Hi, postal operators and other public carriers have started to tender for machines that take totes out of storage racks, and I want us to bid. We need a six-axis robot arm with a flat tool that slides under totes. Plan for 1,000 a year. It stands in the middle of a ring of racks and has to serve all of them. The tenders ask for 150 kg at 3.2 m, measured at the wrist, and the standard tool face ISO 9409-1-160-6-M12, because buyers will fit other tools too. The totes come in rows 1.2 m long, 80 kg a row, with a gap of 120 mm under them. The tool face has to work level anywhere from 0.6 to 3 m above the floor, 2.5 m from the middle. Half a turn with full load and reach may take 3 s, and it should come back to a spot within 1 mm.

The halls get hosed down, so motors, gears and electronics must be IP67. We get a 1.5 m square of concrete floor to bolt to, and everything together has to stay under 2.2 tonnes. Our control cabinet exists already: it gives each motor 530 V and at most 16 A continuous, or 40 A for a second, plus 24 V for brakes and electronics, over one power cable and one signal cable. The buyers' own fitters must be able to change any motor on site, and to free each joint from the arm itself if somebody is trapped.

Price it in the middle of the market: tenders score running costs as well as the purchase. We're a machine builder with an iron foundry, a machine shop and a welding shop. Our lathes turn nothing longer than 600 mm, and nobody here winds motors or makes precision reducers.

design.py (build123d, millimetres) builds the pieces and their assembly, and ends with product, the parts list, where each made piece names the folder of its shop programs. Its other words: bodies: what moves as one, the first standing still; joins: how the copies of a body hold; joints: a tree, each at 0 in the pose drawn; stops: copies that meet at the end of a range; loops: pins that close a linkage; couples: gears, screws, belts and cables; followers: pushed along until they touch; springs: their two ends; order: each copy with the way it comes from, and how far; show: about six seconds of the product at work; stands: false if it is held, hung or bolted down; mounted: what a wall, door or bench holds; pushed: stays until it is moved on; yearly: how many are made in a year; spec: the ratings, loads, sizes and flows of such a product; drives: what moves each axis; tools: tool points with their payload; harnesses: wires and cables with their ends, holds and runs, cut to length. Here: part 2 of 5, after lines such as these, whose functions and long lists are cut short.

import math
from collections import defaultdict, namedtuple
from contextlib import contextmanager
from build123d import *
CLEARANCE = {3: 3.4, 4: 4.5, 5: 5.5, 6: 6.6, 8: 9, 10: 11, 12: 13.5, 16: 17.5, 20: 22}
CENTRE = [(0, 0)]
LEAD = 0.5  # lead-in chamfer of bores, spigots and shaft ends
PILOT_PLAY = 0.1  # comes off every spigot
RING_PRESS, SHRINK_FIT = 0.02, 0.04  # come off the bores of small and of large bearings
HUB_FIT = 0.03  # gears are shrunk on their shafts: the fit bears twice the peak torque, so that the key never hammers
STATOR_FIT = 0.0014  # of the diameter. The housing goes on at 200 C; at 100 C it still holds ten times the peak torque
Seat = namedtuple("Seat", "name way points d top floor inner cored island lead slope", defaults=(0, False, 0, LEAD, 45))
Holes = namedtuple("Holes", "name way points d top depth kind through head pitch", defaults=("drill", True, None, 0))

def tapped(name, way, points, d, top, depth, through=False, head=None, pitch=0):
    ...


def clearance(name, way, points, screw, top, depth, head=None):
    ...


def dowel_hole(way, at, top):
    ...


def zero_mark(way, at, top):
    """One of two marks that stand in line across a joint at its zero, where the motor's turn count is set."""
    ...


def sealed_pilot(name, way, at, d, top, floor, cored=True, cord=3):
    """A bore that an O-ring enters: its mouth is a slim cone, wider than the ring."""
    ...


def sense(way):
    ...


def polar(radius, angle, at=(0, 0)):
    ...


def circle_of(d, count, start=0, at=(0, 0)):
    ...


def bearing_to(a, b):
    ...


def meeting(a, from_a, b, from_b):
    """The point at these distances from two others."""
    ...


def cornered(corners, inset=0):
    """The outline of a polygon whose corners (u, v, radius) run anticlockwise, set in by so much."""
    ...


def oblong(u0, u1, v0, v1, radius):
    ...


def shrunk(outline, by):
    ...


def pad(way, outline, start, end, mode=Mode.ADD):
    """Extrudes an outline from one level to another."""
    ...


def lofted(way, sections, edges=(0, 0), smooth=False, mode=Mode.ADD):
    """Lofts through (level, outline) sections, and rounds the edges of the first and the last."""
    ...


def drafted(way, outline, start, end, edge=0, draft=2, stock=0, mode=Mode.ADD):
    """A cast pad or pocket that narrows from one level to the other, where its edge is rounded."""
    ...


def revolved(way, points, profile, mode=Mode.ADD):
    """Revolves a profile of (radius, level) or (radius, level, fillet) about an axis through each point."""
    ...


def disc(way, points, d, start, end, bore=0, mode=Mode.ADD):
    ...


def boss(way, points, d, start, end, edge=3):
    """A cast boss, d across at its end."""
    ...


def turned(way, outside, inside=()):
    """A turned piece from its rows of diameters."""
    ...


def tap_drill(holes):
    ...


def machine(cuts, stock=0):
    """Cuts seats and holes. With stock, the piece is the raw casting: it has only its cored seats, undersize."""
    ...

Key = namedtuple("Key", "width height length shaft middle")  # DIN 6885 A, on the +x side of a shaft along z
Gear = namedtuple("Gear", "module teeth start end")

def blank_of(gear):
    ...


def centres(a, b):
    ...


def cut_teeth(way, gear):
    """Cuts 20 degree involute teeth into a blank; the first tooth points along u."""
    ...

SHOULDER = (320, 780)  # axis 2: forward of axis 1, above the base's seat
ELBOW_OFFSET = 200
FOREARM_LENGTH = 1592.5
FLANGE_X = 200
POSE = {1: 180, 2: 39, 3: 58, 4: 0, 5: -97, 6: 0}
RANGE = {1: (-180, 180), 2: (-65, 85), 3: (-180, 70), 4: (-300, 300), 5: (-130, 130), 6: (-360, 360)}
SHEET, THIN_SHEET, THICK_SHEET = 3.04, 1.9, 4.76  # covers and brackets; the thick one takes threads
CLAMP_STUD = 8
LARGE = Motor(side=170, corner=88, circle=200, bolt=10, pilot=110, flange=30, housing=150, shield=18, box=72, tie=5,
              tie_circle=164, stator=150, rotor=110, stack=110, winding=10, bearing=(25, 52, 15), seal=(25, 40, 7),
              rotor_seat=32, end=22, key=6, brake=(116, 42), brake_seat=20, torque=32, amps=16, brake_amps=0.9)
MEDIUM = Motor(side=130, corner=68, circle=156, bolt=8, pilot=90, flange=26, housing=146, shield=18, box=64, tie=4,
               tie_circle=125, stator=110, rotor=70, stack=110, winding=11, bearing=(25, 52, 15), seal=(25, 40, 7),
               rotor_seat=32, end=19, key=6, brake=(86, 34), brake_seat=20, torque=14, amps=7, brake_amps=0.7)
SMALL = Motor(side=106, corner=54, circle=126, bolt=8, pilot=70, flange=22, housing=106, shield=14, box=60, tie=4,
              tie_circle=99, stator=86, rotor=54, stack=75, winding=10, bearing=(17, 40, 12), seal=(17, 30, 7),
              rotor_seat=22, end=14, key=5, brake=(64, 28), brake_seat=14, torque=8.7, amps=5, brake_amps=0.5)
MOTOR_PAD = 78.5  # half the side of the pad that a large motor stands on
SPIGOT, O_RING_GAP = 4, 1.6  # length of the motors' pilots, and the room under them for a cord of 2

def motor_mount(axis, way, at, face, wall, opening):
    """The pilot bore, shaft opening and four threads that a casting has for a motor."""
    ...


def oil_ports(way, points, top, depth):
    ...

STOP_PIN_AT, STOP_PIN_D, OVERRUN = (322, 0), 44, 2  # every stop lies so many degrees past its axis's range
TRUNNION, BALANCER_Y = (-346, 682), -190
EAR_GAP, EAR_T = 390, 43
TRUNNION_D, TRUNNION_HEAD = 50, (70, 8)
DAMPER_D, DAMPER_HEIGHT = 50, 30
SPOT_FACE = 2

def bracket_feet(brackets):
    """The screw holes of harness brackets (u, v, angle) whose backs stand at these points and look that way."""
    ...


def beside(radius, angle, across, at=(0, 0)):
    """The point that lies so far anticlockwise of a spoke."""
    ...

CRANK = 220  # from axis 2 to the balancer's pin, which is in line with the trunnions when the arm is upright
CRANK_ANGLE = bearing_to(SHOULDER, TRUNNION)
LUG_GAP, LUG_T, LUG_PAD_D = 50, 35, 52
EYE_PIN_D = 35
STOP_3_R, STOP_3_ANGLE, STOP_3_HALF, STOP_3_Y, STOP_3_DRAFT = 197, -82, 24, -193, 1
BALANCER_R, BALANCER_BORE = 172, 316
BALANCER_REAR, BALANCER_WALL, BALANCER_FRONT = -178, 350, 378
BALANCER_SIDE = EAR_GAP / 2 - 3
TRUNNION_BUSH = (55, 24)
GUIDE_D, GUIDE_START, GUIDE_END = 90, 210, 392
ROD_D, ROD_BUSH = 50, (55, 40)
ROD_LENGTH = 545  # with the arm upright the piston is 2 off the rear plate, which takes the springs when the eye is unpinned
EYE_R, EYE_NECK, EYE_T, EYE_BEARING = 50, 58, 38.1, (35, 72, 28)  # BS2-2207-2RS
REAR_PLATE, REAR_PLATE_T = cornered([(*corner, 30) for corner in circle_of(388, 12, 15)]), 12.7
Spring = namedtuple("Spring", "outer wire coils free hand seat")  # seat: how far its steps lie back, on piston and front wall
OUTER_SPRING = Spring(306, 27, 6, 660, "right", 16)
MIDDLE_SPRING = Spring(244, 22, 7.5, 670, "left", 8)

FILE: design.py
INNER_SPRING = Spring(192, 18, 10, 690, "right", 0)
SPRINGS = {"Outer spring": OUTER_SPRING, "Middle spring": MIDDLE_SPRING, "Inner spring": INNER_SPRING}
GUIDE_SCREWS = tapped("guide screws", "+X", circle_of(160, 6), 8, BALANCER_FRONT, 16)
REAR_SCREWS = tapped("rear plate screws", "-X", circle_of(352, 12, 15), 10, BALANCER_REAR, 25)
BALANCER_VENTS = Holes("vents", "+X", circle_of(268, 4, 45), 8, BALANCER_WALL + 21, 22 + OUTER_SPRING.seat)
BALANCER_SHACKLE = Holes("shackle hole", "+Y", [(90, 179)], 12, 15, 30)
CAP_SCREWS = tapped("cap screws", "+Z", circle_of(190, 6), 6, REAR_PLATE_T, REAR_PLATE_T, True)
REAR_PLATE_HOLES = clearance("screws", "+Z", REAR_SCREWS.points, 10, REAR_PLATE_T, REAR_PLATE_T)
BALANCER_CUTS = [Seat("guide bore", "+X", CENTRE, GUIDE_D, BALANCER_FRONT, BALANCER_WALL - 4, GUIDE_D, True),
                 *[Seat("trunnion bush", way, CENTRE, TRUNNION_BUSH[0], sense(way) * BALANCER_SIDE,
                        sense(way) * (BALANCER_SIDE - TRUNNION_BUSH[1] - 1)) for way in ("+Y", "-Y")],
                 GUIDE_SCREWS, REAR_SCREWS]
GUIDE = [(GUIDE_D - 4, GUIDE_START, BALANCER_WALL), (GUIDE_D - PILOT_PLAY, BALANCER_WALL, BALANCER_FRONT),
         (186, BALANCER_FRONT, GUIDE_END)]
GUIDE_BORE = [(ROD_BUSH[0], GUIDE_START, GUIDE_START + ROD_BUSH[1]), (52, GUIDE_START + ROD_BUSH[1], GUIDE_END - ROD_BUSH[1]),
              (ROD_BUSH[0], GUIDE_END - ROD_BUSH[1], GUIDE_END)]
GUIDE_HOLES = clearance("screws", "+Z", GUIDE_SCREWS.points, 8, GUIDE_END, GUIDE_END - BALANCER_FRONT, (14, 8))
PISTON = [(308, -26, -OUTER_SPRING.seat),
          *((s.outer - 2 * s.wire - 2, -s.seat, end) for s, end in zip(SPRINGS.values(), (-MIDDLE_SPRING.seat, -INNER_SPRING.seat, 14)))]
PISTON_BORE = [(22, PISTON[0][1], 0), (ROD_D + 0.05, 0, PISTON[-1][2])]
REAR_CAP = [(212, 0, 5), (168, 5, 14)]
REAR_CAP_RECESS = Seat("room for the piston screw", "-Z", CENTRE, 40, 0, 10, lead=0)
REAR_CAP_HOLES = clearance("screws", "+Z", CAP_SCREWS.points, 6, 5, 5)
EYE_CUTS = [Seat("bearing seat", "+Z", CENTRE, EYE_BEARING[1] - RING_PRESS, EYE_T / 2, -EYE_BEARING[2] / 2),
            Seat("shoulder", "+Z", CENTRE, 64, -EYE_BEARING[2] / 2, -EYE_T / 2 - 0.5, lead=0),
            tapped("stud", "-X", CENTRE, 20, -EYE_NECK, 26, True)]
ROD_THREADS = [tapped("piston screw", "-Z", CENTRE, 20, 0, 39), tapped("stud", "+Z", CENTRE, 20, ROD_LENGTH, 32)]
ROD_FLATS = (46, 30, 66)  # across, from, to: they hold the rod while stud and piston screw are drawn to 450 N m, or 120 kN
TRUNNION_PIN = [(TRUNNION_D - 0.05, -60, TRUNNION_HEAD[1] - EAR_T), (TRUNNION_D + 0.07, TRUNNION_HEAD[1] - EAR_T, 0),
                (TRUNNION_HEAD[0], 0, TRUNNION_HEAD[1])]
TRUNNION_PULLER = tapped("puller thread", "+Z", CENTRE, 12, TRUNNION_HEAD[1], 20)
LUG_SPAN = LUG_GAP + 2 * (LUG_T - SPOT_FACE)
EYE_PIN = [(EYE_PIN_D - 0.02, -LUG_SPAN + 0.5, 0), (52, 0, 6)]
EYE_SPACER = [(44, EYE_BEARING[2] / 2, LUG_GAP / 2 - 0.4)]
EYE_SPACER_BORE = [(EYE_PIN_D + 0.2, *EYE_SPACER[0][1:])]
EYE_PIN_THREAD = tapped("end screw", "-Z", CENTRE, 16, EYE_PIN[0][1], 30)


def eye_place(lean):
    """Where the eye lies on the frame when the lower arm leans forward so far."""
    return polar(CRANK, CRANK_ANGLE - lean, SHOULDER)


def balancer_length(lean):
    return math.dist(TRUNNION, eye_place(lean))


def balancer_tilt(lean):
    return bearing_to(TRUNNION, eye_place(lean))


PISTON_X = balancer_length(POSE[2]) - EYE_NECK - ROD_LENGTH
SPRING_FITTED = BALANCER_WALL - PISTON_X


def make_balancer_housing(stock=0):
    rear, front = BALANCER_REAR - stock, BALANCER_FRONT + stock
    with BuildPart() as housing:
        revolved("X", CENTRE, [(0, rear), (192, rear), (192, -138, 6), (BALANCER_R + 1, -120, 10), (BALANCER_R - 4, 345, 16),
                               (146, 368, 10), (102, 370), (102, front), (0, front)])
        for side in (1, -1):
            disc("Y", CENTRE, 104, side * 140, side * (BALANCER_SIDE + stock))
        lofted("Z", [(165, oblong(55, 125, -14, 14, 8)), (192, oblong(68, 112, -12, 12, 8))], (0, 6))  # lifting lug
        revolved("X", CENTRE, [(0, BALANCER_REAR - 5), (BALANCER_BORE / 2 + 4, BALANCER_REAR - 5),
                               (BALANCER_BORE / 2, BALANCER_WALL - OUTER_SPRING.seat, 4), (0, BALANCER_WALL - OUTER_SPRING.seat)], Mode.SUBTRACT)
        for spring in (MIDDLE_SPRING, INNER_SPRING):  # steps that centre them
            disc("X", CENTRE, spring.outer + 4, 0, BALANCER_WALL - spring.seat, mode=Mode.SUBTRACT)
        machine([*BALANCER_CUTS, BALANCER_VENTS, BALANCER_SHACKLE], stock)
    return housing.part


def make_rod_guide():
    with BuildPart() as guide:
        turned("Z", GUIDE, GUIDE_BORE)
        machine([GUIDE_HOLES])
    return guide.part


def make_piston():
    with BuildPart() as piston:
        turned("Z", PISTON, PISTON_BORE)
    return piston.part


def make_piston_rod():
    with BuildPart() as rod:
        turned("Z", [(ROD_D, 0, ROD_LENGTH)])
        across, start, end = ROD_FLATS
        for side in (1, -1):
            pad("X", oblong(-ROD_D, ROD_D, start, end, 0), side * across / 2, side * ROD_D, Mode.SUBTRACT)
        machine(ROD_THREADS)
    return rod.part


def make_rod_eye(stock=0):
    with BuildPart() as eye:
        pad("Z", [(-EYE_NECK - 5, -22, 0), (0, 0, EYE_R), (-EYE_NECK - 5, 22, 0)], -EYE_T / 2, EYE_T / 2)
        split(bisect_by=Plane.YZ.offset(-EYE_NECK - stock))
        machine(EYE_CUTS, stock)
    return eye.part


def make_spring(spring):
    with BuildPart() as coil:
        disc("Z", CENTRE, spring.outer, 0, SPRING_FITTED, spring.outer - 2 * spring.wire)
    return coil.part


def make_outer_spring():
    return make_spring(OUTER_SPRING)


def make_middle_spring():
    return make_spring(MIDDLE_SPRING)


def make_inner_spring():
    return make_spring(INNER_SPRING)


def make_rear_plate():
    with BuildPart() as plate:
        pad("Z", REAR_PLATE, 0, REAR_PLATE_T)
        disc("Z", CENTRE, 120, 0, REAR_PLATE_T, mode=Mode.SUBTRACT)
        machine([REAR_PLATE_HOLES, CAP_SCREWS])
    return plate.part


def make_rear_cap():
    with BuildPart() as cap:
        turned("Z", REAR_CAP)
        machine([REAR_CAP_HOLES, REAR_CAP_RECESS])
    return cap.part


def make_trunnion_pin():
    with BuildPart() as pin:
        turned("Z", TRUNNION_PIN)
        machine([TRUNNION_PULLER])
    return pin.part


def make_eye_spacer():
    with BuildPart() as spacer:
        turned("Z", EYE_SPACER, EYE_SPACER_BORE)
    return spacer.part


def make_eye_pin():
    with BuildPart() as pin:
        turned("Z", EYE_PIN)
        machine([EYE_PIN_THREAD])
    return pin.part


# ======================================================================================================================
# Elbow housing and the gears of axis 4. Their origin is on axis 4, above axis 3.
# ======================================================================================================================
AXIS_3_AT = (0, -ELBOW_OFFSET)
ELBOW_FACE, MOTOR_3_FACE, ELBOW_TOP = -165, -55, 160
ELBOW_FRONT, CASE_FRONT, CASE_FLOOR, CASE_SPLIT, COVER_FLOOR, COVER_BACK, COVER_BOSS = 195, -222, -236, -272, -302, -320, -340
CASE_3, CASE_3_CIRCLE = 272, 304
MOTOR_4_AT, MOTOR_4_FACE = (215, 25), -208
MOTOR_4_PAD = oblong(*(middle + side * (MEDIUM.side / 2 + 3) for middle in MOTOR_4_AT for side in (-1, 1)), 10)
GEAR_CASE = [(0, 0, 140), (268, -22, 38), (268, 104, 38), (122, 58, 110)]
# The main bearings of a hollow reducer locate the spindle's rear end; its front runs in a roller bearing that floats.
FRONT_BEARING, FRONT_BEARING_X = (150, 210, 36), 129  # NCF2930
FRONT_SEAL, SLEEVE_SEAL = (180, 215, 15), (60, 80, 8)
CASE_4_FACE, CASE_4, CASE_4_FLANGE, CASE_4_CIRCLE, CARRIER_4, CARRIER_4_CIRCLE = -234, 196, 236, 216, 166, 124
SPINDLE_END, SPINDLE_PILOT = -186, 146
PINION_4, IDLER, WHEEL_4 = Gear(2, 22, 20, 38), Gear(2, 67, 0, 16), Gear(2, 70, 27, 45)
PINION_4_BLANK = [(36, 0, PINION_4.start), *blank_of(PINION_4)]
IDLER_4_AT, IDLER_4_FOOT = meeting(CENTRE[0], centres(WHEEL_4, IDLER), MOTOR_4_AT, centres(IDLER, PINION_4)), -256
WHEEL_4_BORE = [(70, *WHEEL_4[2:])]
WHEEL_4_HOLES = clearance("screws", "+Z", circle_of(84, 6), 6, WHEEL_4.end, WHEEL_4.end - WHEEL_4.start)
CABLE_SLEEVE = [(SLEEVE_SEAL[0] + 0.06, -24, SPINDLE_END - COVER_BOSS + 2)]
CABLE_SLEEVE_BORE = [(50, *CABLE_SLEEVE[0][1:])]


def idler_mount(way, points, foot):
    floor = foot - sense(way) * 10
    return [Seat("idler pins", way, points, 20, foot, floor), tapped("idler screws", way, points, 6, floor, 15)]


GEAR_COVER_SCREWS = tapped("cover screws", "-X", [*(polar(131, a) for a in (115, 160, 205, 250, 290)), (165, -84), (286, -44),
                                                  (297, 41), (287, 126), (205, 145), (115, 159)], 6, CASE_SPLIT, 14)
COVER_BRACKETS = [(-66, 0, 0), (105, -65, -90)]
GEAR_COVER_HOLES = clearance("screws", "-X", GEAR_COVER_SCREWS.points, 6, COVER_BACK, CASE_SPLIT - COVER_BACK, (12, 30))
COVER_BRACKET_SCREWS = tapped("bracket screws", "-X", bracket_feet(COVER_BRACKETS), 6, COVER_BACK, 11)
GEAR_COVER_OIL = oil_ports("-X", [(30, 100), (250, 95)], COVER_BACK, COVER_FLOOR - COVER_BACK)
GEAR_COVER_DOWELS = Holes("dowels", "+X", [polar(131, 228), (297, 80)], 6, CASE_SPLIT, 10, "ream", False)
# The cover has a hole for the first dowel, and for the second a slot that points to the first: it takes up the scatter of
# their distance, and the 0.2 that warm aluminium grows more than iron.
COVER_DOWEL_HOLE = GEAR_COVER_DOWELS._replace(points=GEAR_COVER_DOWELS.points[:1])
COVER_DOWEL_SLOT = [(*polar(along, bearing_to(*GEAR_COVER_DOWELS.points), GEAR_COVER_DOWELS.points[1]), (GEAR_COVER_DOWELS.d + 0.03) / 2)
                    for along in (-1, 1)]
GEAR_COVER_CUTS = [Seat("seal seat", "-X", CENTRE, SLEEVE_SEAL[1], COVER_BOSS, COVER_BOSS + SLEEVE_SEAL[2], 64),
                   GEAR_COVER_HOLES, COVER_BRACKET_SCREWS, GEAR_COVER_OIL, COVER_DOWEL_HOLE]
ELBOW_CASE_SCREWS = tapped("reducer 3 screws", "-Y", circle_of(CASE_3_CIRCLE, 18, 0, AXIS_3_AT), 12, ELBOW_FACE, 28)
ELBOW_CLAMP = tapped("harness clamps", "+Z", [(125, 0), (-60, 0)], CLAMP_STUD, ELBOW_TOP, 16)
ELBOW_OIL = oil_ports("+Y", [(-25, -312), (102, -200)], -62, 22)
# The front bearing and its seal run in 1.6 litres of oil of their own. With the forearm upright, the barrel is filled to
# the front plug and drained at the rear one.
BARREL_OIL = oil_ports("-Y", [(-168, 0), (-5, 0)], -118, 30)
ELBOW_STOPS = [(STOP_3_ANGLE + end + side * OVERRUN, side) for end, side in zip(RANGE[3], (-1, 1))]  # where the block lies
STOP_LUG, STOP_LUG_ROOT = [(176, 0), (220, 0), (198, 45), (158, 45)], [(130, -8), (222, -2), (200, 48), (105, 70)]  # radius, behind its face
STOP_LUG_END = -216
CASE_4_SCREWS = tapped("reducer 4 screws", "-X", circle_of(CASE_4_CIRCLE, 16, 9), 8, CASE_4_FACE, 14)
ELBOW_CALIBRATION = tapped("calibration tool", "-Z", [(ELBOW_FRONT - 19, 0)], 8, -144, 12)
ELBOW_MARKS = [zero_mark("-X", (ELBOW_FACE + 10, -ELBOW_OFFSET), -180), zero_mark("+Z", (ELBOW_FRONT - 10, 0), 132)]
ELBOW_CUTS = [Seat("seal seat", "+X", CENTRE, FRONT_SEAL[1], ELBOW_FRONT, ELBOW_FRONT - FRONT_SEAL[2], 190, True),
              Seat("front bearing", "+X", CENTRE, FRONT_BEARING[1] - SHRINK_FIT, ELBOW_FRONT - FRONT_SEAL[2], FRONT_BEARING_X, 180, True),
              Seat("idler's foot", "-X", [IDLER_4_AT], 44, IDLER_4_FOOT - 3, IDLER_4_FOOT, lead=0),
              Seat("reducer 4 recess", "-X", CENTRE, CASE_4_FLANGE + 4, IDLER_4_FOOT, CASE_4_FACE, CASE_4, True, lead=0),
              sealed_pilot("reducer 4 pilot", "-X", (0, 0), CASE_4, CASE_4_FACE, CASE_4_FACE + 46),
              *idler_mount("-X", [IDLER_4_AT], IDLER_4_FOOT), CASE_4_SCREWS,
              sealed_pilot("reducer 3 pilot", "-Y", AXIS_3_AT, CASE_3, ELBOW_FACE, ELBOW_FACE + 25),
              tapped("lifting eye", "-Y", [(-62, -392)], 16, -132, 28),
              *motor_mount(3, "+Y", AXIS_3_AT, MOTOR_3_FACE, 30, 62), *motor_mount(4, "+X", MOTOR_4_AT, MOTOR_4_FACE, 29, 54),
              ELBOW_CASE_SCREWS, GEAR_COVER_SCREWS, GEAR_COVER_DOWELS._replace(way="-X"), ELBOW_CLAMP, ELBOW_OIL, BARREL_OIL,
              tapped("equipment screws", "+Z", [(x, y) for x in (-60, 90) for y in (-38, 38)], 12, ELBOW_TOP, 18)]


def make_elbow_housing(stock=0):
    with BuildPart() as housing:
        revolved("X", CENTRE, [(0, -230), (116, -230), (112, -170, 30), (103, -105, 30), (103, 70, 30), (119, 112, 20),
                               (121, 150), (132, 152, 4), (132, ELBOW_FRONT + stock), (0, ELBOW_FRONT + stock)])
        # gear case, with the pad of motor 4
        lofted("X", [(CASE_SPLIT - stock, GEAR_CASE), (CASE_FRONT, GEAR_CASE)], (0, 10))
        pad("X", MOTOR_4_PAD, CASE_FRONT - 5, MOTOR_4_FACE + stock)
        # drum of axis 3, its web and ribs
        revolved("Y", [AXIS_3_AT], [(0, ELBOW_FACE - stock), (180, ELBOW_FACE - stock), (180, -112, 30), (138, -62, 12), (0, -62)])
        web = cornered([(-150, -270, 20), (150, -270, 20), (175, -50, 20), (-205, -40, 20)])
        lofted("Y", [(-100, web), (-72, web)], (10, 10))
        half = MOTOR_PAD
        pad("Y", oblong(-half, half, -ELBOW_OFFSET - half, -ELBOW_OFFSET + half, 9), -70, MOTOR_3_FACE + stock)
        rib = cornered([(-90, -295, 4), (-55, -280, 20), (5, -185, 150), (90, -60, 4), (-90, -60, 4)])
        for x in (-128, 122):
            lofted("X", [(x, rib), (x + 14, rib)], (3, 3))
        # lifting lug, stop lugs, calibration boss and equipment pads
        eye = [(-62, -392, 20), (-40, -330, 28)]
        lofted("Y", [(-132, eye), (-84, eye)], (6, 6))
        for (angle, side), foot in zip(ELBOW_STOPS, (-80, -115)):
            for corners, start, end in ((STOP_LUG, STOP_LUG_END, ELBOW_FACE + 12), (STOP_LUG_ROOT, ELBOW_FACE + 2, foot)):
                lug = cornered([(*beside(radius, angle, side * (STOP_3_HALF + DAMPER_HEIGHT + back), AXIS_3_AT), 4) for radius, back in corners][::side])
                lofted("Y", [(start, lug), (end, lug)], (3, 3))
        boss("Y", BARREL_OIL.points, 40, -92, BARREL_OIL.top)
        boss("Z", ELBOW_CALIBRATION.points, 30, -120, ELBOW_CALIBRATION.top)
        for rear, front in ((-80, -40), (70, 145)):
            drafted("Z", oblong(rear - 3, front + 3, -60, 60, 14), 70, ELBOW_TOP, 5)
        drafted("Z", oblong(-60, 90, 40, 54, 6), 80, ELBOW_TOP - 8, 3)
        # hollows
        disc("X", CENTRE, 180, -250, 200, mode=Mode.SUBTRACT)
        lofted("X", [(CASE_SPLIT - 5, shrunk(GEAR_CASE, 17)), (CASE_FLOOR, shrunk(GEAR_CASE, 18))], (0, 3), mode=Mode.SUBTRACT)
        revolved("Y", [AXIS_3_AT], [(0, -145), (139, -145), (138, -84, 12), (0, -84)], Mode.SUBTRACT)
        boss("X", [IDLER_4_AT], 38, CASE_FLOOR + 2, IDLER_4_FOOT - 3)
        machine([*ELBOW_CUTS, *ELBOW_MARKS, ELBOW_CALIBRATION], stock)
    return housing.part


def make_gear_cover(stock=0):
    with BuildPart() as cover:
        drafted("X", GEAR_CASE, CASE_SPLIT, COVER_BACK, 12, stock=stock)
        boss("X", CENTRE, 112, COVER_BACK + 5, COVER_BOSS, 6)
        drafted("X", shrunk(GEAR_CASE, 17), CASE_SPLIT + 5, COVER_FLOOR, 4, mode=Mode.SUBTRACT)
        revolved("X", CENTRE, [(0, COVER_BOSS + 6), (32, COVER_BOSS + 6), (34, -300), (0, -300)], Mode.SUBTRACT)
        machine(GEAR_COVER_CUTS, stock)
        if not stock:
            pad("X", COVER_DOWEL_SLOT, CASE_SPLIT, CASE_SPLIT - GEAR_COVER_DOWELS.depth, Mode.SUBTRACT)
    return cover.part


def make_wheel_4():
    with BuildPart() as wheel:
        turned("Z", blank_of(WHEEL_4), WHEEL_4_BORE)
        machine([WHEEL_4_HOLES])
        cut_teeth("Z", WHEEL_4)
    return wheel.part


def make_cable_sleeve():
    with BuildPart() as sleeve:
        turned("Z", CABLE_SLEEVE, CABLE_SLEEVE_BORE)
    return sleeve.part


# ======================================================================================================================
# Forearm: spindle, tube and extender. Spindle and tube are two pieces, to fit the lathe
# ======================================================================================================================
TUBE_START, COLLAR, WRIST_LENGTH = 200, 625, 570
EXTENDER_END = FOREARM_LENGTH - WRIST_LENGTH
FOREARM_FLANGE, FOREARM_FLANGE_T, FOREARM_BOLTS = 226, 20, circle_of(202, 12, 15)
TUBE_PILOT, COLLAR_PILOT, WRIST_PILOT, PILOT_LENGTH = 100, 160, 130, 5
SCREW_SEAT = 182
FOREARM_DOWEL, SPINDLE_DOWEL = (101, 0), polar(66, 18)
SPINDLE = [(SPINDLE_PILOT - PILOT_PLAY, SPINDLE_END, SPINDLE_END + 10), (147, SPINDLE_END + 10, FRONT_BEARING_X - 2),
           (FRONT_BEARING[0] + 0.04, FRONT_BEARING_X - 2, FRONT_BEARING_X + FRONT_BEARING[2]),
           (166, FRONT_BEARING_X + FRONT_BEARING[2], 169), (FRONT_SEAL[0], 169, TUBE_START),
           (TUBE_PILOT - PILOT_PLAY, TUBE_START, TUBE_START + PILOT_LENGTH)]
SPINDLE_CORE = [(26, SPINDLE_END - 10), (26, -152, 4), (65, -138, 15), (65, 115, 20), (30, 172, 10), (30, TUBE_START + 15)]
SPINDLE_SLEEVE = Seat("cable sleeve", "-X", CENTRE, SLEEVE_SEAL[0], SPINDLE_END, SPINDLE_END - CABLE_SLEEVE[0][1])
SPINDLE_CUTS = [tapped("tube screws", "+X", circle_of(132, 10), 12, TUBE_START, 26),
                tapped("reducer screws", "-X", circle_of(CARRIER_4_CIRCLE, 12), 10, SPINDLE_END, 25),
                dowel_hole("+X", SPINDLE_DOWEL, TUBE_START)]
TUBE_WINDOW_X, TUBE_WINDOW_FACE = 335, 99
TUBE_LID = [(-45, 0, 35), (45, 0, 35)]
TUBE_LID_HOLES = [(-68, 0), (64, -13), (64, 13)]
TUBE_SPINDLE_HOLES = clearance("spindle screws", "-X", SPINDLE_CUTS[0].points, 12, TUBE_START, FOREARM_FLANGE_T)
TUBE_COLLAR_HOLES = clearance("collar screws", "+X", FOREARM_BOLTS, 12, COLLAR, FOREARM_FLANGE_T)
TUBE_LID_SCREWS = tapped("lid screws", "+Y", [(TUBE_WINDOW_X + u, v) for u, v in TUBE_LID_HOLES], 5, TUBE_WINDOW_FACE, 9)
TUBE_INSIDE = 86
TUBE_SEAT_D, TUBE_SEAT_X, TUBE_FLOOR = 160, TUBE_START + FOREARM_FLANGE_T, 223  # the spindle screws' washers lie on this machined seat
TUBE_PAD_AT, TUBE_PAD_D, TUBE_PAD_FACE = (495, 0), 34, 94  # for the calibration level
TUBE_MARK = zero_mark("+Z", (TUBE_START + 10, 0), 98)
TUBE_CUTS = [TUBE_SPINDLE_HOLES, TUBE_COLLAR_HOLES, TUBE_LID_SCREWS,
             dowel_hole("-X", SPINDLE_DOWEL, TUBE_START), dowel_hole("+X", FOREARM_DOWEL, COLLAR),
             tapped("harness guide", "-Y", [(TUBE_WINDOW_X, 0)], CLAMP_STUD, -98, 13, True)]
EXTENDER_CLAMP = tapped("harness clamp", "-Y", [(965, 0)], CLAMP_STUD, -82, 16, True)
EXTENDER_MARK = zero_mark("+Y", (0, 0), FOREARM_FLANGE / 2)
EXTENDER_MARKS = [Pos(x, 0, 0) * Rot(-35, 0, 0) for x in (COLLAR + 7, EXTENDER_END - 7)]
EXTENDER_CUTS = [tapped("collar screws", "-X", FOREARM_BOLTS, 12, COLLAR, 23),
                 clearance("wrist screws", "+X", FOREARM_BOLTS, 12, EXTENDER_END, FOREARM_FLANGE_T),
                 dowel_hole("-X", FOREARM_DOWEL, COLLAR), dowel_hole("+X", FOREARM_DOWEL, EXTENDER_END), EXTENDER_CLAMP]


def make_spindle(stock=0):
    rows = SPINDLE
    if stock:
        rear, middle, front, _, flange, pilot = SPINDLE
        rows = [(rear[0] + 2 * stock, rear[1] - stock, rear[2] - stock), (middle[0] + 2 * stock, middle[1] - stock, middle[2] - stock),
                (front[0] + 2 * stock, front[1] - stock, front[2] - stock), (flange[0] + 2 * stock, front[2] - stock, pilot[2] + stock)]
    with BuildPart() as spindle:
        turned("X", rows)
        revolved("X", CENTRE, [(0, SPINDLE_CORE[0][1]), *SPINDLE_CORE, (0, SPINDLE_CORE[-1][1])], Mode.SUBTRACT)
        machine([SPINDLE_SLEEVE, *SPINDLE_CUTS], stock)
    return spindle.part


def flange_back(r, level, stock):
    """From a tube of this radius up the back of a flange, where a seat is turned for the screw heads."""
    seat = [(FOREARM_FLANGE / 2, level - 2)] if stock else [(SCREW_SEAT / 2, level), (FOREARM_FLANGE / 2, level)]
    return [(r, level - 12, 6), (SCREW_SEAT / 2, level - 3), *seat]


def make_forearm_tube(stock=0):
    rear, front, back, rim = TUBE_START - stock, COLLAR + stock, COLLAR - FOREARM_FLANGE_T, FOREARM_FLANGE / 2
    socket = [(77, front)] if stock else [(COLLAR_PILOT / 2 + LEAD, front), (COLLAR_PILOT / 2, front - LEAD),
                                          (COLLAR_PILOT / 2, front - PILOT_LENGTH - 1), (77, front - PILOT_LENGTH - 1)]
    with BuildPart() as tube:
        revolved("X", CENTRE, [(0, rear), (98, rear), (98, 428, 20), (90, 446, 20), *flange_back(88, back, stock),
                               (rim, front), (0, front)])
        pad("Y", [(TUBE_WINDOW_X + u, v, r + 3) for u, v, r in TUBE_LID], 70, TUBE_WINDOW_FACE + stock)
        disc("Y", [TUBE_PAD_AT], TUBE_PAD_D, 70, TUBE_PAD_FACE + stock)
        revolved("X", CENTRE, [(0, front), *socket, (78, 440), (TUBE_INSIDE, 420), (TUBE_INSIDE, TUBE_FLOOR, 5),
                               (TUBE_PILOT / 2 - stock, TUBE_FLOOR), (TUBE_PILOT / 2 - stock, rear + LEAD),
                               (TUBE_PILOT / 2 - stock + LEAD, rear), (0, rear)], Mode.SUBTRACT)
        pad("Y", [(TUBE_WINDOW_X + 0.6 * u, v, 25) for u, v, _ in TUBE_LID], 60, 110, Mode.SUBTRACT)
        if not stock:
            disc("X", CENTRE, TUBE_SEAT_D, TUBE_SEAT_X, TUBE_FLOOR + 1, mode=Mode.SUBTRACT)
        machine([*TUBE_CUTS, TUBE_MARK], stock)
    return tube.part


def make_extender(stock=0):
    rim, back = FOREARM_FLANGE / 2, EXTENDER_END - FOREARM_FLANGE_T
    with BuildPart() as tube:
        revolved("X", CENTRE, [(0, COLLAR - stock), (rim, COLLAR - stock), (rim, 688, 8), (82, 696, 14),
                               *flange_back(82, back, stock), (rim, EXTENDER_END + stock), (0, EXTENDER_END + stock)])
        turned("X", [(COLLAR_PILOT - PILOT_PLAY + 2 * stock, COLLAR - PILOT_LENGTH - stock, COLLAR + 2)])
        turned("X", [(WRIST_PILOT - PILOT_PLAY + 2 * stock, EXTENDER_END - 2, EXTENDER_END + PILOT_LENGTH + stock)])
        revolved("X", CENTRE, [(0, 600), (72, 600), (72, 636, 4), (86, 640, 4), (86, 654, 10), (75, 676, 20),
                               (75, back + 4, 4), (57, back + 8), (57, 1050), (0, 1050)], Mode.SUBTRACT)
        boss("Y", EXTENDER_CLAMP.points, 24, -77, EXTENDER_CLAMP.top + EXTENDER_CLAMP.depth)
        machine(EXTENDER_CUTS, stock)
        with Locations(*EXTENDER_MARKS):
            machine([EXTENDER_MARK], stock)
    return tube.part


def make_tube_lid():
    with BuildPart() as lid:
        pad("Z", TUBE_LID, 0, THIN_SHEET)
        disc("Z", TUBE_LID_HOLES, CLEARANCE[5], 0, THIN_SHEET, mode=Mode.SUBTRACT)
    return lid.part


# ======================================================================================================================
# Wrist. Its origin is the point where axes 4, 5 and 6 meet.
# ======================================================================================================================
WRIST_LEFT, WRIST_RIGHT = 122, -165  # faces for the covers
CABLE_COVER_TOP, GEAR_COVER_TOP = 176, -208
FORK_LEFT, FORK_RIGHT, FORK_ROOT = 92, -102, -268
# x, right, left, half height at the right and at the left, corner radius
WRIST_ROWS = [(-552, -104, 104, 104, 104, 98), (-490, -120, 112, 107, 106, 86), (-420, -150, 118, 112, 107, 62),
              (-330, -160, 118, 118, 107, 44), (-200, -160, 118, 124, 102, 35), (-90, -160, 118, 128, 97, 31),
              (0, -160, 118, 129, 94, 30)]
WRIST_WALL = 8
LEFT_CHEEK = [(-445, 0, 84), (0, 0, 100)]
RIGHT_CHEEK = [(-360, 0, 98), (0, 0, 132)]
PINION_5, WHEEL_5 = Gear(2, 20, 0, 18), Gear(2, 62, 0, 18)
IDLERS_AT = [(-centres(WHEEL_5, IDLER) - k * centres(IDLER, IDLER), 0) for k in (0, 1)]
MOTOR_5_AT, MOTOR_5_FACE = (IDLERS_AT[1][0] - centres(IDLER, PINION_5), 0), -137
GEAR_PLANE = -170
CASE_5_FACE, CASE_5, CASE_5_CIRCLE, CARRIER_5, CARRIER_5_CIRCLE = -130, 180, 200, 150, 110
CARRIER_5_SCREWS = circle_of(CARRIER_5_CIRCLE, 12, -135)[:10]  # the tilting body ends short of the other two
CASE_6_FACE, CASE_6, CASE_6_CIRCLE, CARRIER_6, CARRIER_6_CIRCLE = 105, 140, 160, 118, 84
JOURNAL_BEARING, JOURNAL_BEARING_Y = (50, 80, 16), 100  # 6010

IDLER_BEARING = SMALL.bearing


def rim_screws(cheek, stations):
    """Screws 9 inside a cheek's rim: in pairs at these shares of its straights, and two in each round end."""
    (x0, _, r0), (x1, _, r1) = shrunk(cheek, 9)
    return [*((x0 + s * (x1 - x0), side * (r0 + s * (r1 - r0))) for s in stations for side in (-1, 1)),
            *(polar(r0, angle, (x0, 0)) for angle in (130, 230)), *(polar(r1, angle) for angle in (45, -45))]


CABLE_COVER_SCREWS = tapped("cover screws", "+Y", rim_screws(LEFT_CHEEK, (0.29, 0.57, 0.74, 1)), 6, WRIST_LEFT, 12)
WRIST_COVER_SCREWS = tapped("cover screws", "-Y", rim_screws(RIGHT_CHEEK, (0.1, 0.4, 0.7, 1)), 6, WRIST_RIGHT, 12)
WRIST_CASE_SCREWS = tapped("reducer 5 screws", "-Y", circle_of(CASE_5_CIRCLE, 12), 8, CASE_5_FACE, 18)
WRIST_DRAINS = Holes("drains", "+X", circle_of(90, 4, 45), 6, FORK_ROOT + 12, 25)
WRIST_CLAMP = tapped("harness clamp", "+Y", [(-262, 0)], CLAMP_STUD, FORK_LEFT + 10, 14)
COIL_CLAMP = tapped("coil clamp", "+Y", [(-30, 64)], CLAMP_STUD, FORK_LEFT + 14, 14, True)
WRIST_MARK = zero_mark("+Z", (0, FORK_RIGHT - 10), RIGHT_CHEEK[1][2])
WRIST_CUTS = [Seat("forearm pilot", "-X", CENTRE, WRIST_PILOT, -WRIST_LENGTH, PILOT_LENGTH + 1 - WRIST_LENGTH, 112),
              tapped("forearm screws", "-X", FOREARM_BOLTS, 12, -WRIST_LENGTH, 21),
              Seat("reducer 5 recess", "-Y", CENTRE, 222, WRIST_RIGHT, CASE_5_FACE, 170, True),
              sealed_pilot("reducer 5 pilot", "-Y", (0, 0), CASE_5, CASE_5_FACE, FORK_RIGHT + 4),
              Seat("journal bearing", "+Y", CENTRE, JOURNAL_BEARING[1] - RING_PRESS, WRIST_LEFT, JOURNAL_BEARING_Y, 68, True),
              *idler_mount("-Y", IDLERS_AT, WRIST_RIGHT), dowel_hole("-X", FOREARM_DOWEL, -WRIST_LENGTH),
              *motor_mount(5, "+Y", MOTOR_5_AT, MOTOR_5_FACE, 29, 50),
              CABLE_COVER_SCREWS, WRIST_COVER_SCREWS, WRIST_CASE_SCREWS, WRIST_CLAMP, COIL_CLAMP]
CABLE_COVER_HOLES = clearance("screws", "+Y", CABLE_COVER_SCREWS.points, 6, 166, 166 - WRIST_LEFT, (11, 29))
CABLE_COVER_CUTS = [CABLE_COVER_HOLES, tapped("equipment screws", "+Y", [(-156, -35), (-156, 35)], 12, CABLE_COVER_TOP, 6, True),
                    tapped("calibration screws", "+Y", [(-123, -39), (-123, 39)], 6, CABLE_COVER_TOP, 6, True)]
WRIST_COVER_HOLES = clearance("screws", "-Y", WRIST_COVER_SCREWS.points, 6, GEAR_COVER_TOP, WRIST_RIGHT - GEAR_COVER_TOP, (10.6, 28))
WRIST_COVER_OIL = oil_ports("-Y", [(-60, 80), (-196, -72)], GEAR_COVER_TOP, 16)
WRIST_COVER_CLAMP = tapped("hose clamp", "-Y", [(-70, -70)], CLAMP_STUD, GEAR_COVER_TOP, 14)
SOCKET_BRACKET = (0, 78, 90)  # the hose ends here, at a socket for powered tools
TOOL_SOCKET_D, TOOL_SOCKET_LENGTH = 8, 25
SOCKET_BRACKET_SCREWS = tapped("bracket screws", "-Y", bracket_feet([SOCKET_BRACKET]), 6, GEAR_COVER_TOP, 11)
WRIST_COVER_CUTS = [WRIST_COVER_HOLES, WRIST_COVER_OIL, WRIST_COVER_CLAMP, SOCKET_BRACKET_SCREWS]
IDLER_PIN = [(20 - 0.02, -9, 0), (24, 0, 8), (IDLER_BEARING[0], 8, 7.8 + IDLER_BEARING[2])]
IDLER_PIN_HOLE = clearance("screw", "+Z", CENTRE, 6, IDLER_PIN[-1][2], IDLER_PIN[-1][2] - IDLER_PIN[0][1])
IDLER_BORE = [(34, 0, 2), (IDLER_BEARING[1] - RING_PRESS, 2, IDLER.end)]


def wrist_skin(inset=0):
    lofted("X", [(at, cornered([(y0, -right, r), (y1, -left, r), (y1, left, r), (y0, right, r)], inset))
                 for at, y0, y1, right, left, r in WRIST_ROWS], smooth=True)


def cut_fork(wider=0):
    """The gap between the cheeks, whose arch flares above and below."""
    lofted("Z", [(z, shrunk(oblong(FORK_ROOT - flare, 300, FORK_RIGHT, FORK_LEFT, 75), -wider))
                 for z, flare in ((-150, 100), (-72, 0), (72, 0), (150, 100))], mode=Mode.SUBTRACT)


def make_wrist_housing(stock=0):
    rear, x = -WRIST_LENGTH - stock, MOTOR_5_AT[0]
    with BuildPart() as wrist:
        wrist_skin()
        revolved("X", CENTRE, [(0, rear), (FOREARM_FLANGE / 2, rear), (FOREARM_FLANGE / 2, -540, 5), (90, -517), (0, -517)])
        pad("Y", LEFT_CHEEK, 60, WRIST_LEFT + stock)
        pad("Y", RIGHT_CHEEK, -60, WRIST_RIGHT - stock)
        pad("X", oblong(WRIST_RIGHT + 1, FORK_RIGHT - 1, -34, 34, 4), 120, 132.5)  # it stands on this for machining
        cut_fork()
        boss("Y", [(-225, -25)], 56, FORK_RIGHT - 4, FORK_RIGHT + 20, 6)
        # rooms for motor 5 and the harness
        revolved("X", CENTRE, [(0, -580), (57, -580), (57, -556), (86, -552, 8), (90, -520), (0, -520)], Mode.SUBTRACT)
        with BuildPart(mode=Mode.SUBTRACT):
            wrist_skin(WRIST_WALL)
            pad("Z", oblong(-531, -282, MOTOR_5_FACE - 2, 100, 10), -130, 130, Mode.INTERSECT)
            cut_fork(13)
        pad("Y", oblong(x - 69, x + 69, -69, 69, 20), MOTOR_5_FACE - 3, 130, Mode.SUBTRACT)
        pad("Y", oblong(x - 52, x + 52, -52, 52, 7), MOTOR_5_FACE - 5, MOTOR_5_FACE + stock)
        pad("Y", oblong(-505, -380, -52, 52, 45), 40, 130, Mode.SUBTRACT)
        disc("Y", CENTRE, 70, FORK_LEFT - 5, 130, mode=Mode.SUBTRACT)
        # lightening pockets
        pad("X", oblong(-100, 78, -62, 62, 25), -330, FORK_ROOT - 12, Mode.SUBTRACT)
        with BuildPart(mode=Mode.SUBTRACT):
            drafted("Y", [(-290, 0, 72), (0, 0, 83)], 130, FORK_LEFT + 10, 6)
            disc("Y", CENTRE, JOURNAL_BEARING[1] + 24, FORK_LEFT, 130, mode=Mode.SUBTRACT)
        with BuildPart(mode=Mode.SUBTRACT):
            drafted("Y", cornered([(-270, -89, 20), (-62, -109, 8), (-62, 109, 8), (-270, 89, 20)]), WRIST_RIGHT - 6, FORK_RIGHT - WRIST_WALL, 6)
            disc("Y", IDLERS_AT, 38, WRIST_RIGHT - 6, FORK_RIGHT, mode=Mode.SUBTRACT)
            disc("Y", CENTRE, 236, WRIST_RIGHT - 6, FORK_RIGHT, mode=Mode.SUBTRACT)
        boss("Y", COIL_CLAMP.points, 18, FORK_LEFT + 8, COIL_CLAMP.top, 2)
        machine([*WRIST_CUTS, WRIST_DRAINS, WRIST_MARK], stock)
    return wrist.part


def make_cable_cover(stock=0):
    with BuildPart() as cover:
        lofted("Y", [(WRIST_LEFT - stock, shrunk(LEFT_CHEEK, -stock / 20)), (142, shrunk(LEFT_CHEEK, 1)),
                     (CABLE_COVER_TOP, shrunk(LEFT_CHEEK, 25))], (0, 10))
        lofted("Y", [(WRIST_LEFT - 5, shrunk(LEFT_CHEEK, 17)), (154, shrunk(LEFT_CHEEK, 19)),
                     (CABLE_COVER_TOP - 6, shrunk(LEFT_CHEEK, 29))], (0, 4), mode=Mode.SUBTRACT)
        machine(CABLE_COVER_CUTS, stock)
    return cover.part


def make_wrist_gear_cover(stock=0):
    with BuildPart() as cover:
        drafted("Y", RIGHT_CHEEK, WRIST_RIGHT, GEAR_COVER_TOP, 14, stock=stock)
        drafted("Y", shrunk(RIGHT_CHEEK, 17), WRIST_RIGHT + 5, GEAR_COVER_TOP + 7, 6, mode=Mode.SUBTRACT)
        for holes, height in ((WRIST_COVER_OIL, 16), (WRIST_COVER_CLAMP, 22), (SOCKET_BRACKET_SCREWS, 18)):
            boss("Y", holes.points, holes.d + 12, GEAR_COVER_TOP + 5, GEAR_COVER_TOP + height)
        machine(WRIST_COVER_CUTS, stock)
    return cover.part


def make_idler():
    with BuildPart() as idler:
        turned("Z", blank_of(IDLER), IDLER_BORE)
        cut_teeth("Z", IDLER)
    return idler.part


def make_idler_pin():
    with BuildPart() as pin:
        turned("Z", IDLER_PIN)
        machine([IDLER_PIN_HOLE])
    return pin.part


# The tilting body and its cap are the sealed case of motor 6, whose plugs lie under the cap; x points to the flange.
TILT_HALF, TILT_REAR, TILT_SEAT, TILT_CAP_END, MOTOR_6_FACE = 88, -60, -90, -145, 75
TILT_SECTION = oblong(-TILT_HALF, TILT_HALF, -TILT_HALF, TILT_HALF, 46)
JOURNAL_SEAT, JOURNAL_MOUTH, JOURNAL_WAY = TILT_HALF - 13, JOURNAL_BEARING_Y + JOURNAL_BEARING[2], 40
# The journal ends in a tongue, whose clamp carries the cable of motor 6 round with the tilting body.
TONGUE, TONGUE_END, TONGUE_ANGLE = (16.5, 23.5), 155, 55  # its inner and outer face; its angle above the flange's axis
TONGUE_CLAMP = tapped("harness clamp", "+X", [(0, TONGUE_END - 10)], CLAMP_STUD, TONGUE[1], TONGUE[1] - TONGUE[0], True)
JOURNAL = [(JOURNAL_BEARING[0] + 0.015, JOURNAL_SEAT, JOURNAL_MOUTH), (JOURNAL_BEARING[0] - 0.2, JOURNAL_MOUTH, TONGUE_END)]
JOURNAL_BORE = [(JOURNAL_WAY, JOURNAL_SEAT, JOURNAL_BEARING_Y), (26, JOURNAL_BEARING_Y, TONGUE_END)]
TILT_CAP_SCREWS = tapped("cap screws", "-X", circle_of(193, 4, 45), 6, TILT_REAR, 13)
TILT_CAP_HOLES = clearance("screws", "+X", TILT_CAP_SCREWS.points, 6, TILT_REAR, 14)
TILT_CASE_SCREWS = tapped("reducer 6 screws", "+X", circle_of(CASE_6_CIRCLE, 12), 8, CASE_6_FACE, 18)
TILT_OIL = tapped("oil plugs", "-Z", [(89, -20), (89, 20)], 10, -TILT_HALF, 11, head=(15, 1), pitch=1)
SCREW_RING = 12.5  # an O-ring round each screw of reducer 5 keeps the oil in its hole from the joint; its counterbore grips it
TILT_CARRIER_SCREWS = tapped("reducer 5 screws", "-Y", CARRIER_5_SCREWS, 10, TILT_SEAT, 27, True, (16, O_RING_GAP))
TILT_CUTS = [Seat("reducer 5 seat", "-Y", CENTRE, CARRIER_5, TILT_SEAT - 6, TILT_SEAT),
             TILT_CARRIER_SCREWS,
             Seat("journal seat", "+Y", CENTRE, JOURNAL_BEARING[0] - SHRINK_FIT, TILT_HALF, JOURNAL_SEAT),
             Seat("cable way", "+Y", CENTRE, JOURNAL_WAY, JOURNAL_SEAT, JOURNAL_SEAT - 8, lead=0),
             sealed_pilot("reducer 6 pilot", "+X", (0, 0), CASE_6, CASE_6_FACE, CASE_6_FACE - 8, False, 2),
             *motor_mount(6, "-X", (0, 0), MOTOR_6_FACE, 25, 58), TILT_CAP_SCREWS, TILT_CASE_SCREWS,
             TILT_OIL, Holes("oil ways", "-Z", TILT_OIL.points, tap_drill(TILT_OIL), -TILT_HALF, 68, through=False),
             zero_mark("+Z", (0, TILT_SEAT + 3), 116), zero_mark("-Z", (66, 0), -TILT_HALF)]
# ISO 9409-1-160-6-M12 face: six threads on 160, centring bore 100 H7, dowel 12 H7
FLANGE_SEAT = 175
TOOL_FLANGE = [(200, FLANGE_SEAT - 4, FLANGE_X)]
TOOL_FLANGE_BORE = [(CARRIER_6, FLANGE_SEAT - 4, FLANGE_SEAT), (50, FLANGE_SEAT, FLANGE_X - 8), (100, FLANGE_X - 8, FLANGE_X)]
CARRIER_6_DOWEL, *CARRIER_6_SCREWS = circle_of(CARRIER_6_CIRCLE, 16)  # the screws alone hold 1,900 N m by friction
TOOL_FLANGE_HOLES = clearance("reducer screws", "+Z", CARRIER_6_SCREWS, 8, FLANGE_X - 8, 17, (14, 9))
TOOL_FLANGE_DOWEL = dowel_hole("-Z", CARRIER_6_DOWEL, FLANGE_SEAT)
TOOL_FLANGE_MARK = zero_mark("-Y", (0, FLANGE_SEAT + 2), -TOOL_FLANGE[0][0] / 2)
TOOL_SCREWS = tapped("tool screws", "+Z", circle_of(160, 6, 30), 12, FLANGE_X, 19)
TOOL_DOWEL = Holes("dowel", "+Z", [(80, 0)], 12, FLANGE_X, 14, "ream", False)


def make_tilt_body(stock=0):
    rear, front = TILT_REAR - stock, CASE_6_FACE + stock
    with BuildPart() as body:
        revolved("Y", CENTRE, [(0, TILT_SEAT - 6), (116, TILT_SEAT - 6, 5), (114, -78, 12), (80, -20), (0, -20)])
        pad("Y", oblong(TILT_REAR + 2, CASE_6_FACE - 2, -130, 130, 0), -100, 0, Mode.INTERSECT)
        pad("X", TILT_SECTION, rear, front)
        pad("X", oblong(-68, 68, -68, 68, 21), rear, MOTOR_6_FACE + 3, Mode.SUBTRACT)
        pad("X", oblong(-56, 56, -81, 81, 16), TILT_REAR + 10, MOTOR_6_FACE - 2, Mode.SUBTRACT)
        pad("X", oblong(50, JOURNAL_SEAT - 1, -14, 14, 8), rear, 0, Mode.SUBTRACT)  # cable way
        pad("X", oblong(-52, 52, -52, 52, 7), MOTOR_6_FACE + 5, MOTOR_6_FACE - stock)
        machine(TILT_CUTS, stock)
    return body.part


def make_tilt_cap(stock=0):
    with BuildPart() as cap:
        drafted("X", TILT_SECTION, TILT_REAR, TILT_CAP_END, 42, 1.5, stock)
        scallops = [[(*polar(97, angle), 11), (*polar(125, angle), 30)] for angle in range(45, 360, 90)]
        with BuildPart(mode=Mode.SUBTRACT):
            drafted("X", shrunk(TILT_SECTION, 8), TILT_REAR + 5, TILT_CAP_END + 6, 32, 1)
            for scallop in scallops:
                drafted("X", shrunk(scallop, -7), TILT_CAP_END, TILT_REAR + 6, draft=1, mode=Mode.SUBTRACT)
        for scallop in scallops:
            drafted("X", scallop, TILT_CAP_END, TILT_REAR - TILT_CAP_HOLES.depth, 3, mode=Mode.SUBTRACT)
        machine([TILT_CAP_HOLES], stock)
    return cap.part


def make_cap_gasket():
    with BuildPart() as gasket:
        pad("Z", TILT_SECTION, 0, GASKET)
        pad("Z", oblong(-78, 78, -78, 78, 56), 0, GASKET, Mode.SUBTRACT)
        disc("Z", TILT_CAP_SCREWS.points, CLEARANCE[6], 0, GASKET, mode=Mode.SUBTRACT)
    return gasket.part


def make_journal():
    with BuildPart() as journal:
        turned("Z", JOURNAL, JOURNAL_BORE)
        d = JOURNAL_BEARING[0]
        for span in ((-d, TONGUE[0]), (TONGUE[1], d)):
            pad("Z", oblong(*span, -d, d, 0), JOURNAL_MOUTH, TONGUE_END, Mode.SUBTRACT)
        machine([TONGUE_CLAMP])
    return journal.part


def make_tool_flange():
    with BuildPart() as flange:
        turned("Z", TOOL_FLANGE, TOOL_FLANGE_BORE)
        machine([TOOL_FLANGE_HOLES, TOOL_FLANGE_DOWEL, TOOL_FLANGE_MARK, TOOL_SCREWS, TOOL_DOWEL])
    return flange.part


# ======================================================================================================================
# Tote tool: an adapter and a welded aluminium blade
# ======================================================================================================================
ADAPTER_END, TOOL_PLATE_T, TOOL_SHEET = 305, 19.05, SHEET
BLADE_START, BLADE_LENGTH, BLADE_WIDTH, BLADE_TOP = ADAPTER_END + TOOL_PLATE_T, 1330, 240, -8
BLADE_DECK = oblong(0, BLADE_LENGTH, -BLADE_WIDTH / 2, BLADE_WIDTH / 2, 2)
BLADE_RAIL, BLADE_RAIL_CORNER = (50, 100, 2), 4  # width, height
ADAPTER = [(100 - PILOT_PLAY, FLANGE_X - 6, FLANGE_X), (196, FLANGE_X, FLANGE_X + 20), (134, FLANGE_X + 20, ADAPTER_END)]
ADAPTER_BORE = [(70, FLANGE_X - 6, ADAPTER_END)]
ADAPTER_HOLES = clearance("flange screws", "-Z", TOOL_SCREWS.points, 12, FLANGE_X, 20)
ADAPTER_SCREWS = tapped("blade screws", "+Z", circle_of(102, 6, 30), 10, ADAPTER_END, 24)
ADAPTER_CUTS = [ADAPTER_HOLES, ADAPTER_SCREWS, TOOL_DOWEL._replace(way="-Z", depth=12)]
TOOL_PLATE = [(-BLADE_WIDTH / 2 - 2, -108, 5), (BLADE_WIDTH / 2 + 2, -108, 5), (BLADE_WIDTH / 2 + 2, -2, 5), (118, 16, -10),
              (0, 0, 106), (-118, 16, -10), (-BLADE_WIDTH / 2 - 2, -2, 5)]
TOOL_PLATE_HOLES = clearance("screws", "+Z", ADAPTER_SCREWS.points, 10, TOOL_PLATE_T, TOOL_PLATE_T)
BLADE_RAIL_HOLES = [Holes("access holes", "+X", [(0, 22), (0, 150)], 24, BLADE_RAIL[0] / 2, BLADE_RAIL[2]),
                    Holes("fixing holes", "+X", [(0, 75), *((y, z) for y in (-36, 36) for z in (380, 415, 450, 485)),
                                                 *((y, z) for y in (-15, 15) for z in (1010, 1050))], 6, BLADE_RAIL[0] / 2, BLADE_RAIL[2])]


def make_tool_adapter():
    with BuildPart() as adapter:
        turned("Z", ADAPTER, ADAPTER_BORE)
        machine(ADAPTER_CUTS)
    return adapter.part


def make_tool_plate():
    with BuildPart() as plate:
        pad("Z", TOOL_PLATE, 0, TOOL_PLATE_T)
        machine([TOOL_PLATE_HOLES])
    return plate.part


def make_blade_rail():
    width, height, wall = BLADE_RAIL
    section = oblong(-width / 2, width / 2, -height / 2, height / 2, BLADE_RAIL_CORNER)
    with BuildPart() as rail:
        pad("Z", section, 0, BLADE_LENGTH)
        pad("Z", shrunk(section, wall), 0, BLADE_LENGTH, Mode.SUBTRACT)
        machine(BLADE_RAIL_HOLES)
    return rail.part


def make_blade_deck():
    with BuildPart() as deck:
        pad("Z", BLADE_DECK, 0, TOOL_SHEET)
    return deck.part


def make_blade_end():
    with BuildPart() as end:
        pad("Z", oblong(-BLADE_WIDTH / 2, BLADE_WIDTH / 2, -BLADE_RAIL[1], TOOL_SHEET, 4), 0, TOOL_SHEET)
    return end.part


def make_blade_cheek():
    with BuildPart() as cheek:
        pad("Z", oblong(0, 46, -BLADE_RAIL[1] / 2, BLADE_RAIL[1] / 2, 2), 0, TOOL_SHEET)
        disc("Z", [(22, 0)], 24, 0, TOOL_SHEET, mode=Mode.SUBTRACT)
    return cheek.part


# ======================================================================================================================
# Motor pieces
# ======================================================================================================================
SHAFT_SHOULDER, REGISTER = -33, 3  # where the pinion stops; length of the spigots in the housing
TIE_GRIP = 8  # under the heads of the screws that go into the housing
RESOLVER, RESOLVER_SEAT, RESOLVER_SCREWS = (44, 16), 10, circle_of(51, 2, 90)
SOCKET_HEIGHT, PLUG_END = 12, 40
Connector = namedtuple("Connector", "thread pitch stud flats coupling nut")
M23, M12 = Connector(20, 1.5, 10, 25, 23, 28), Connector(12, 1, 8, 15, 12, 15)
FEEDBACK_DROP = 28  # from the power socket down to the feedback socket
# The front bearing locates the rotor. A steel cup, shrunk in like the stator, is its seat, and the cup's lip clamps its
# outer ring to the flange. As the flange cools it closes the cup on the ring: 0.03 tight at 20 C, size for size at 100 C.
CUP_WALL, CUP_LIP, CUP_RECESS, CUP_PLAY = 4, 3, 6, 0.02
# A spigot on the shield centres the brake, and one on the resolver centres that in the brake: 0.03 off at most in all.
BRAKE_SPIGOT, RESOLVER_SPIGOT, CENTRING_PLAY = 2, (32, 2.5), 0.03
BRAKE_ROOM, HUB_GAP = 25, 1  # depth of the room for the brake's hub, and the gap all round it
COVER_GROOVE = 2.4  # wide, for the O-ring under the cover
WAVE_ROOM, WAVE_FREE = 2, 3.3  # behind the rear bearing, which floats on a wave spring of this free height
WAVES = {52: (4, 110), 40: (3, 80)}  # by bearing: waves, and newtons when fitted
HUB_SHOULDER = BRAKE_SPIGOT + HUB_GAP  # holds the brake hub off the shield
LEAD_ANGLE = 100  # of the stator's leads, from the socket


def levels(m):
    """Where the housing, the end shield and the connection box end."""
    return m.flange + m.housing, m.flange + m.housing + m.shield, m.flange + m.housing + m.shield + m.box


def socket_level(m):
    return levels(m)[1] + m.brake[1] + 16


def hub_room(m):
    return round(0.6 * m.brake[0]) + 2


def front_bearing(m):
    """Where it starts and ends."""
    end = m.flange + REGISTER - CUP_RECESS
    return end - m.bearing[2], end


def cup_rows(m):
    """Outside and inside of the bearing cup, from the front of the bearing."""
    _, d, width = m.bearing
    return ([(round((d + 2 * CUP_WALL) * (1 + STATOR_FIT), 2), 0.5, width), (d + 24, width, width + CUP_LIP)],
            [(d + CUP_PLAY, 0.5, width), (d - 5, width, width + CUP_LIP)])


def cup_screws(m):
    return tapped("bearing cup screws", "+Z", circle_of(m.bearing[1] + 17, 4), 3, front_bearing(m)[1], 8)


def cup_holes(m):
    return clearance("screws", "+Z", cup_screws(m).points, 3, m.bearing[2] + CUP_LIP, CUP_LIP)


def lead_holes(m):
    """For the winding, and for its thermistor."""
    return [polar((m.brake[0] + m.stator - 2) / 4, side * LEAD_ANGLE) for side in (1, -1)]


def ties(m):
    return circle_of(m.tie_circle, 4, 24)


def cover_ties(m):
    return circle_of(m.tie_circle, 4, 66)


def cover_ring(m):
    """The mean diameter of the cover's O-ring."""
    return m.stator + 4


def brake_screws(m):
    return circle_of(m.brake[0] - 12, 3, 60)


def octagon(m):
    half, cut = m.side / 2, m.corner * math.sqrt(2) - m.side / 2
    return [polar(across, 90 * k + 90, polar(half, 90 * k)) for k in range(4) for across in (-cut, cut)]


def grooved_octagon(m):
    half, at, width = m.side / 2, m.side / 6, m.side / 20
    side = [(half, octagon(m)[0][1])]
    for middle in (-at, at):
        side += [(half, middle - width / 2), (half - 2, middle - width / 2), (half - 2, middle + width / 2), (half, middle + width / 2)]
    side.append(octagon(m)[1])
    return [polar(v, 90 * k + 90, polar(u, 90 * k)) for k in range(4) for u, v in side]


def end_key(m):
    length, hub = {LARGE: (25, 28), MEDIUM: (25, 38), SMALL: (14, 18)}[m]
    return Key(m.key, m.key, length, m.end, SHAFT_SHOULDER - hub / 2)


def brake_key(m):
    return Key(m.key, m.key, 20 if m.key == 6 else 12, m.brake_seat, levels(m)[1] + 14)


def shaft_rows(m):
    journal, rear, brake_top = m.bearing[0] + 0.01, levels(m)[0] - REGISTER, levels(m)[1] + m.brake[1]
    hub = levels(m)[1] + HUB_SHOULDER
    return [(m.end + HUB_FIT, 2 * end_key(m).middle - SHAFT_SHOULDER + 0.5, SHAFT_SHOULDER),
            (journal, SHAFT_SHOULDER, front_bearing(m)[1]), (m.rotor_seat + 0.04, front_bearing(m)[1], rear),
            (journal, rear, hub), (m.brake_seat + HUB_FIT, hub, brake_top),
            (RESOLVER_SEAT + 0.02, brake_top, brake_top + RESOLVER[1])]


def shaft_thread(m):
    return tapped("end screw", "-Z", CENTRE, 4 if m is SMALL else 6, shaft_rows(m)[0][1], 14)


def flange_cuts(m):
    top, grip, (floor, recess) = m.flange + REGISTER, 24 if m is LARGE else 17, front_bearing(m)
    return [Seat("pilot", "-Z", CENTRE, 1.45 * m.side, -SPIGOT, 0, island=m.pilot - PILOT_PLAY),
            Seat("seal seat", "-Z", CENTRE, m.seal[1], -SPIGOT, m.seal[2] - SPIGOT),
            Seat("register", "+Z", CENTRE, 1.45 * m.side, top, m.flange, island=housing_bore(m)[0][0] - PILOT_PLAY),
            Seat("cup recess", "+Z", CENTRE, m.bearing[1] + 26, top, recess, lead=0),
            Seat("cup seat", "+Z", CENTRE, m.bearing[1] + 2 * CUP_WALL, recess, floor),
            Seat("shaft opening", "+Z", CENTRE, m.seal[1] - 4, floor, m.seal[2] - SPIGOT - 0.5, lead=0),
            cup_screws(m),
            clearance("flange screws", "+Z", circle_of(m.circle, 4, 45), m.bolt, m.flange, m.flange, (2 * m.bolt - 2, m.flange - grip)),
            clearance("housing screws", "-Z", ties(m), m.tie, 0, m.flange, (2 * m.tie, m.flange - TIE_GRIP))]


def flange_side_holes(m):
    return [tapped("earth screw", "+Y", [(-50, 12)], 5, m.side / 2, 8)] if m is LARGE else []
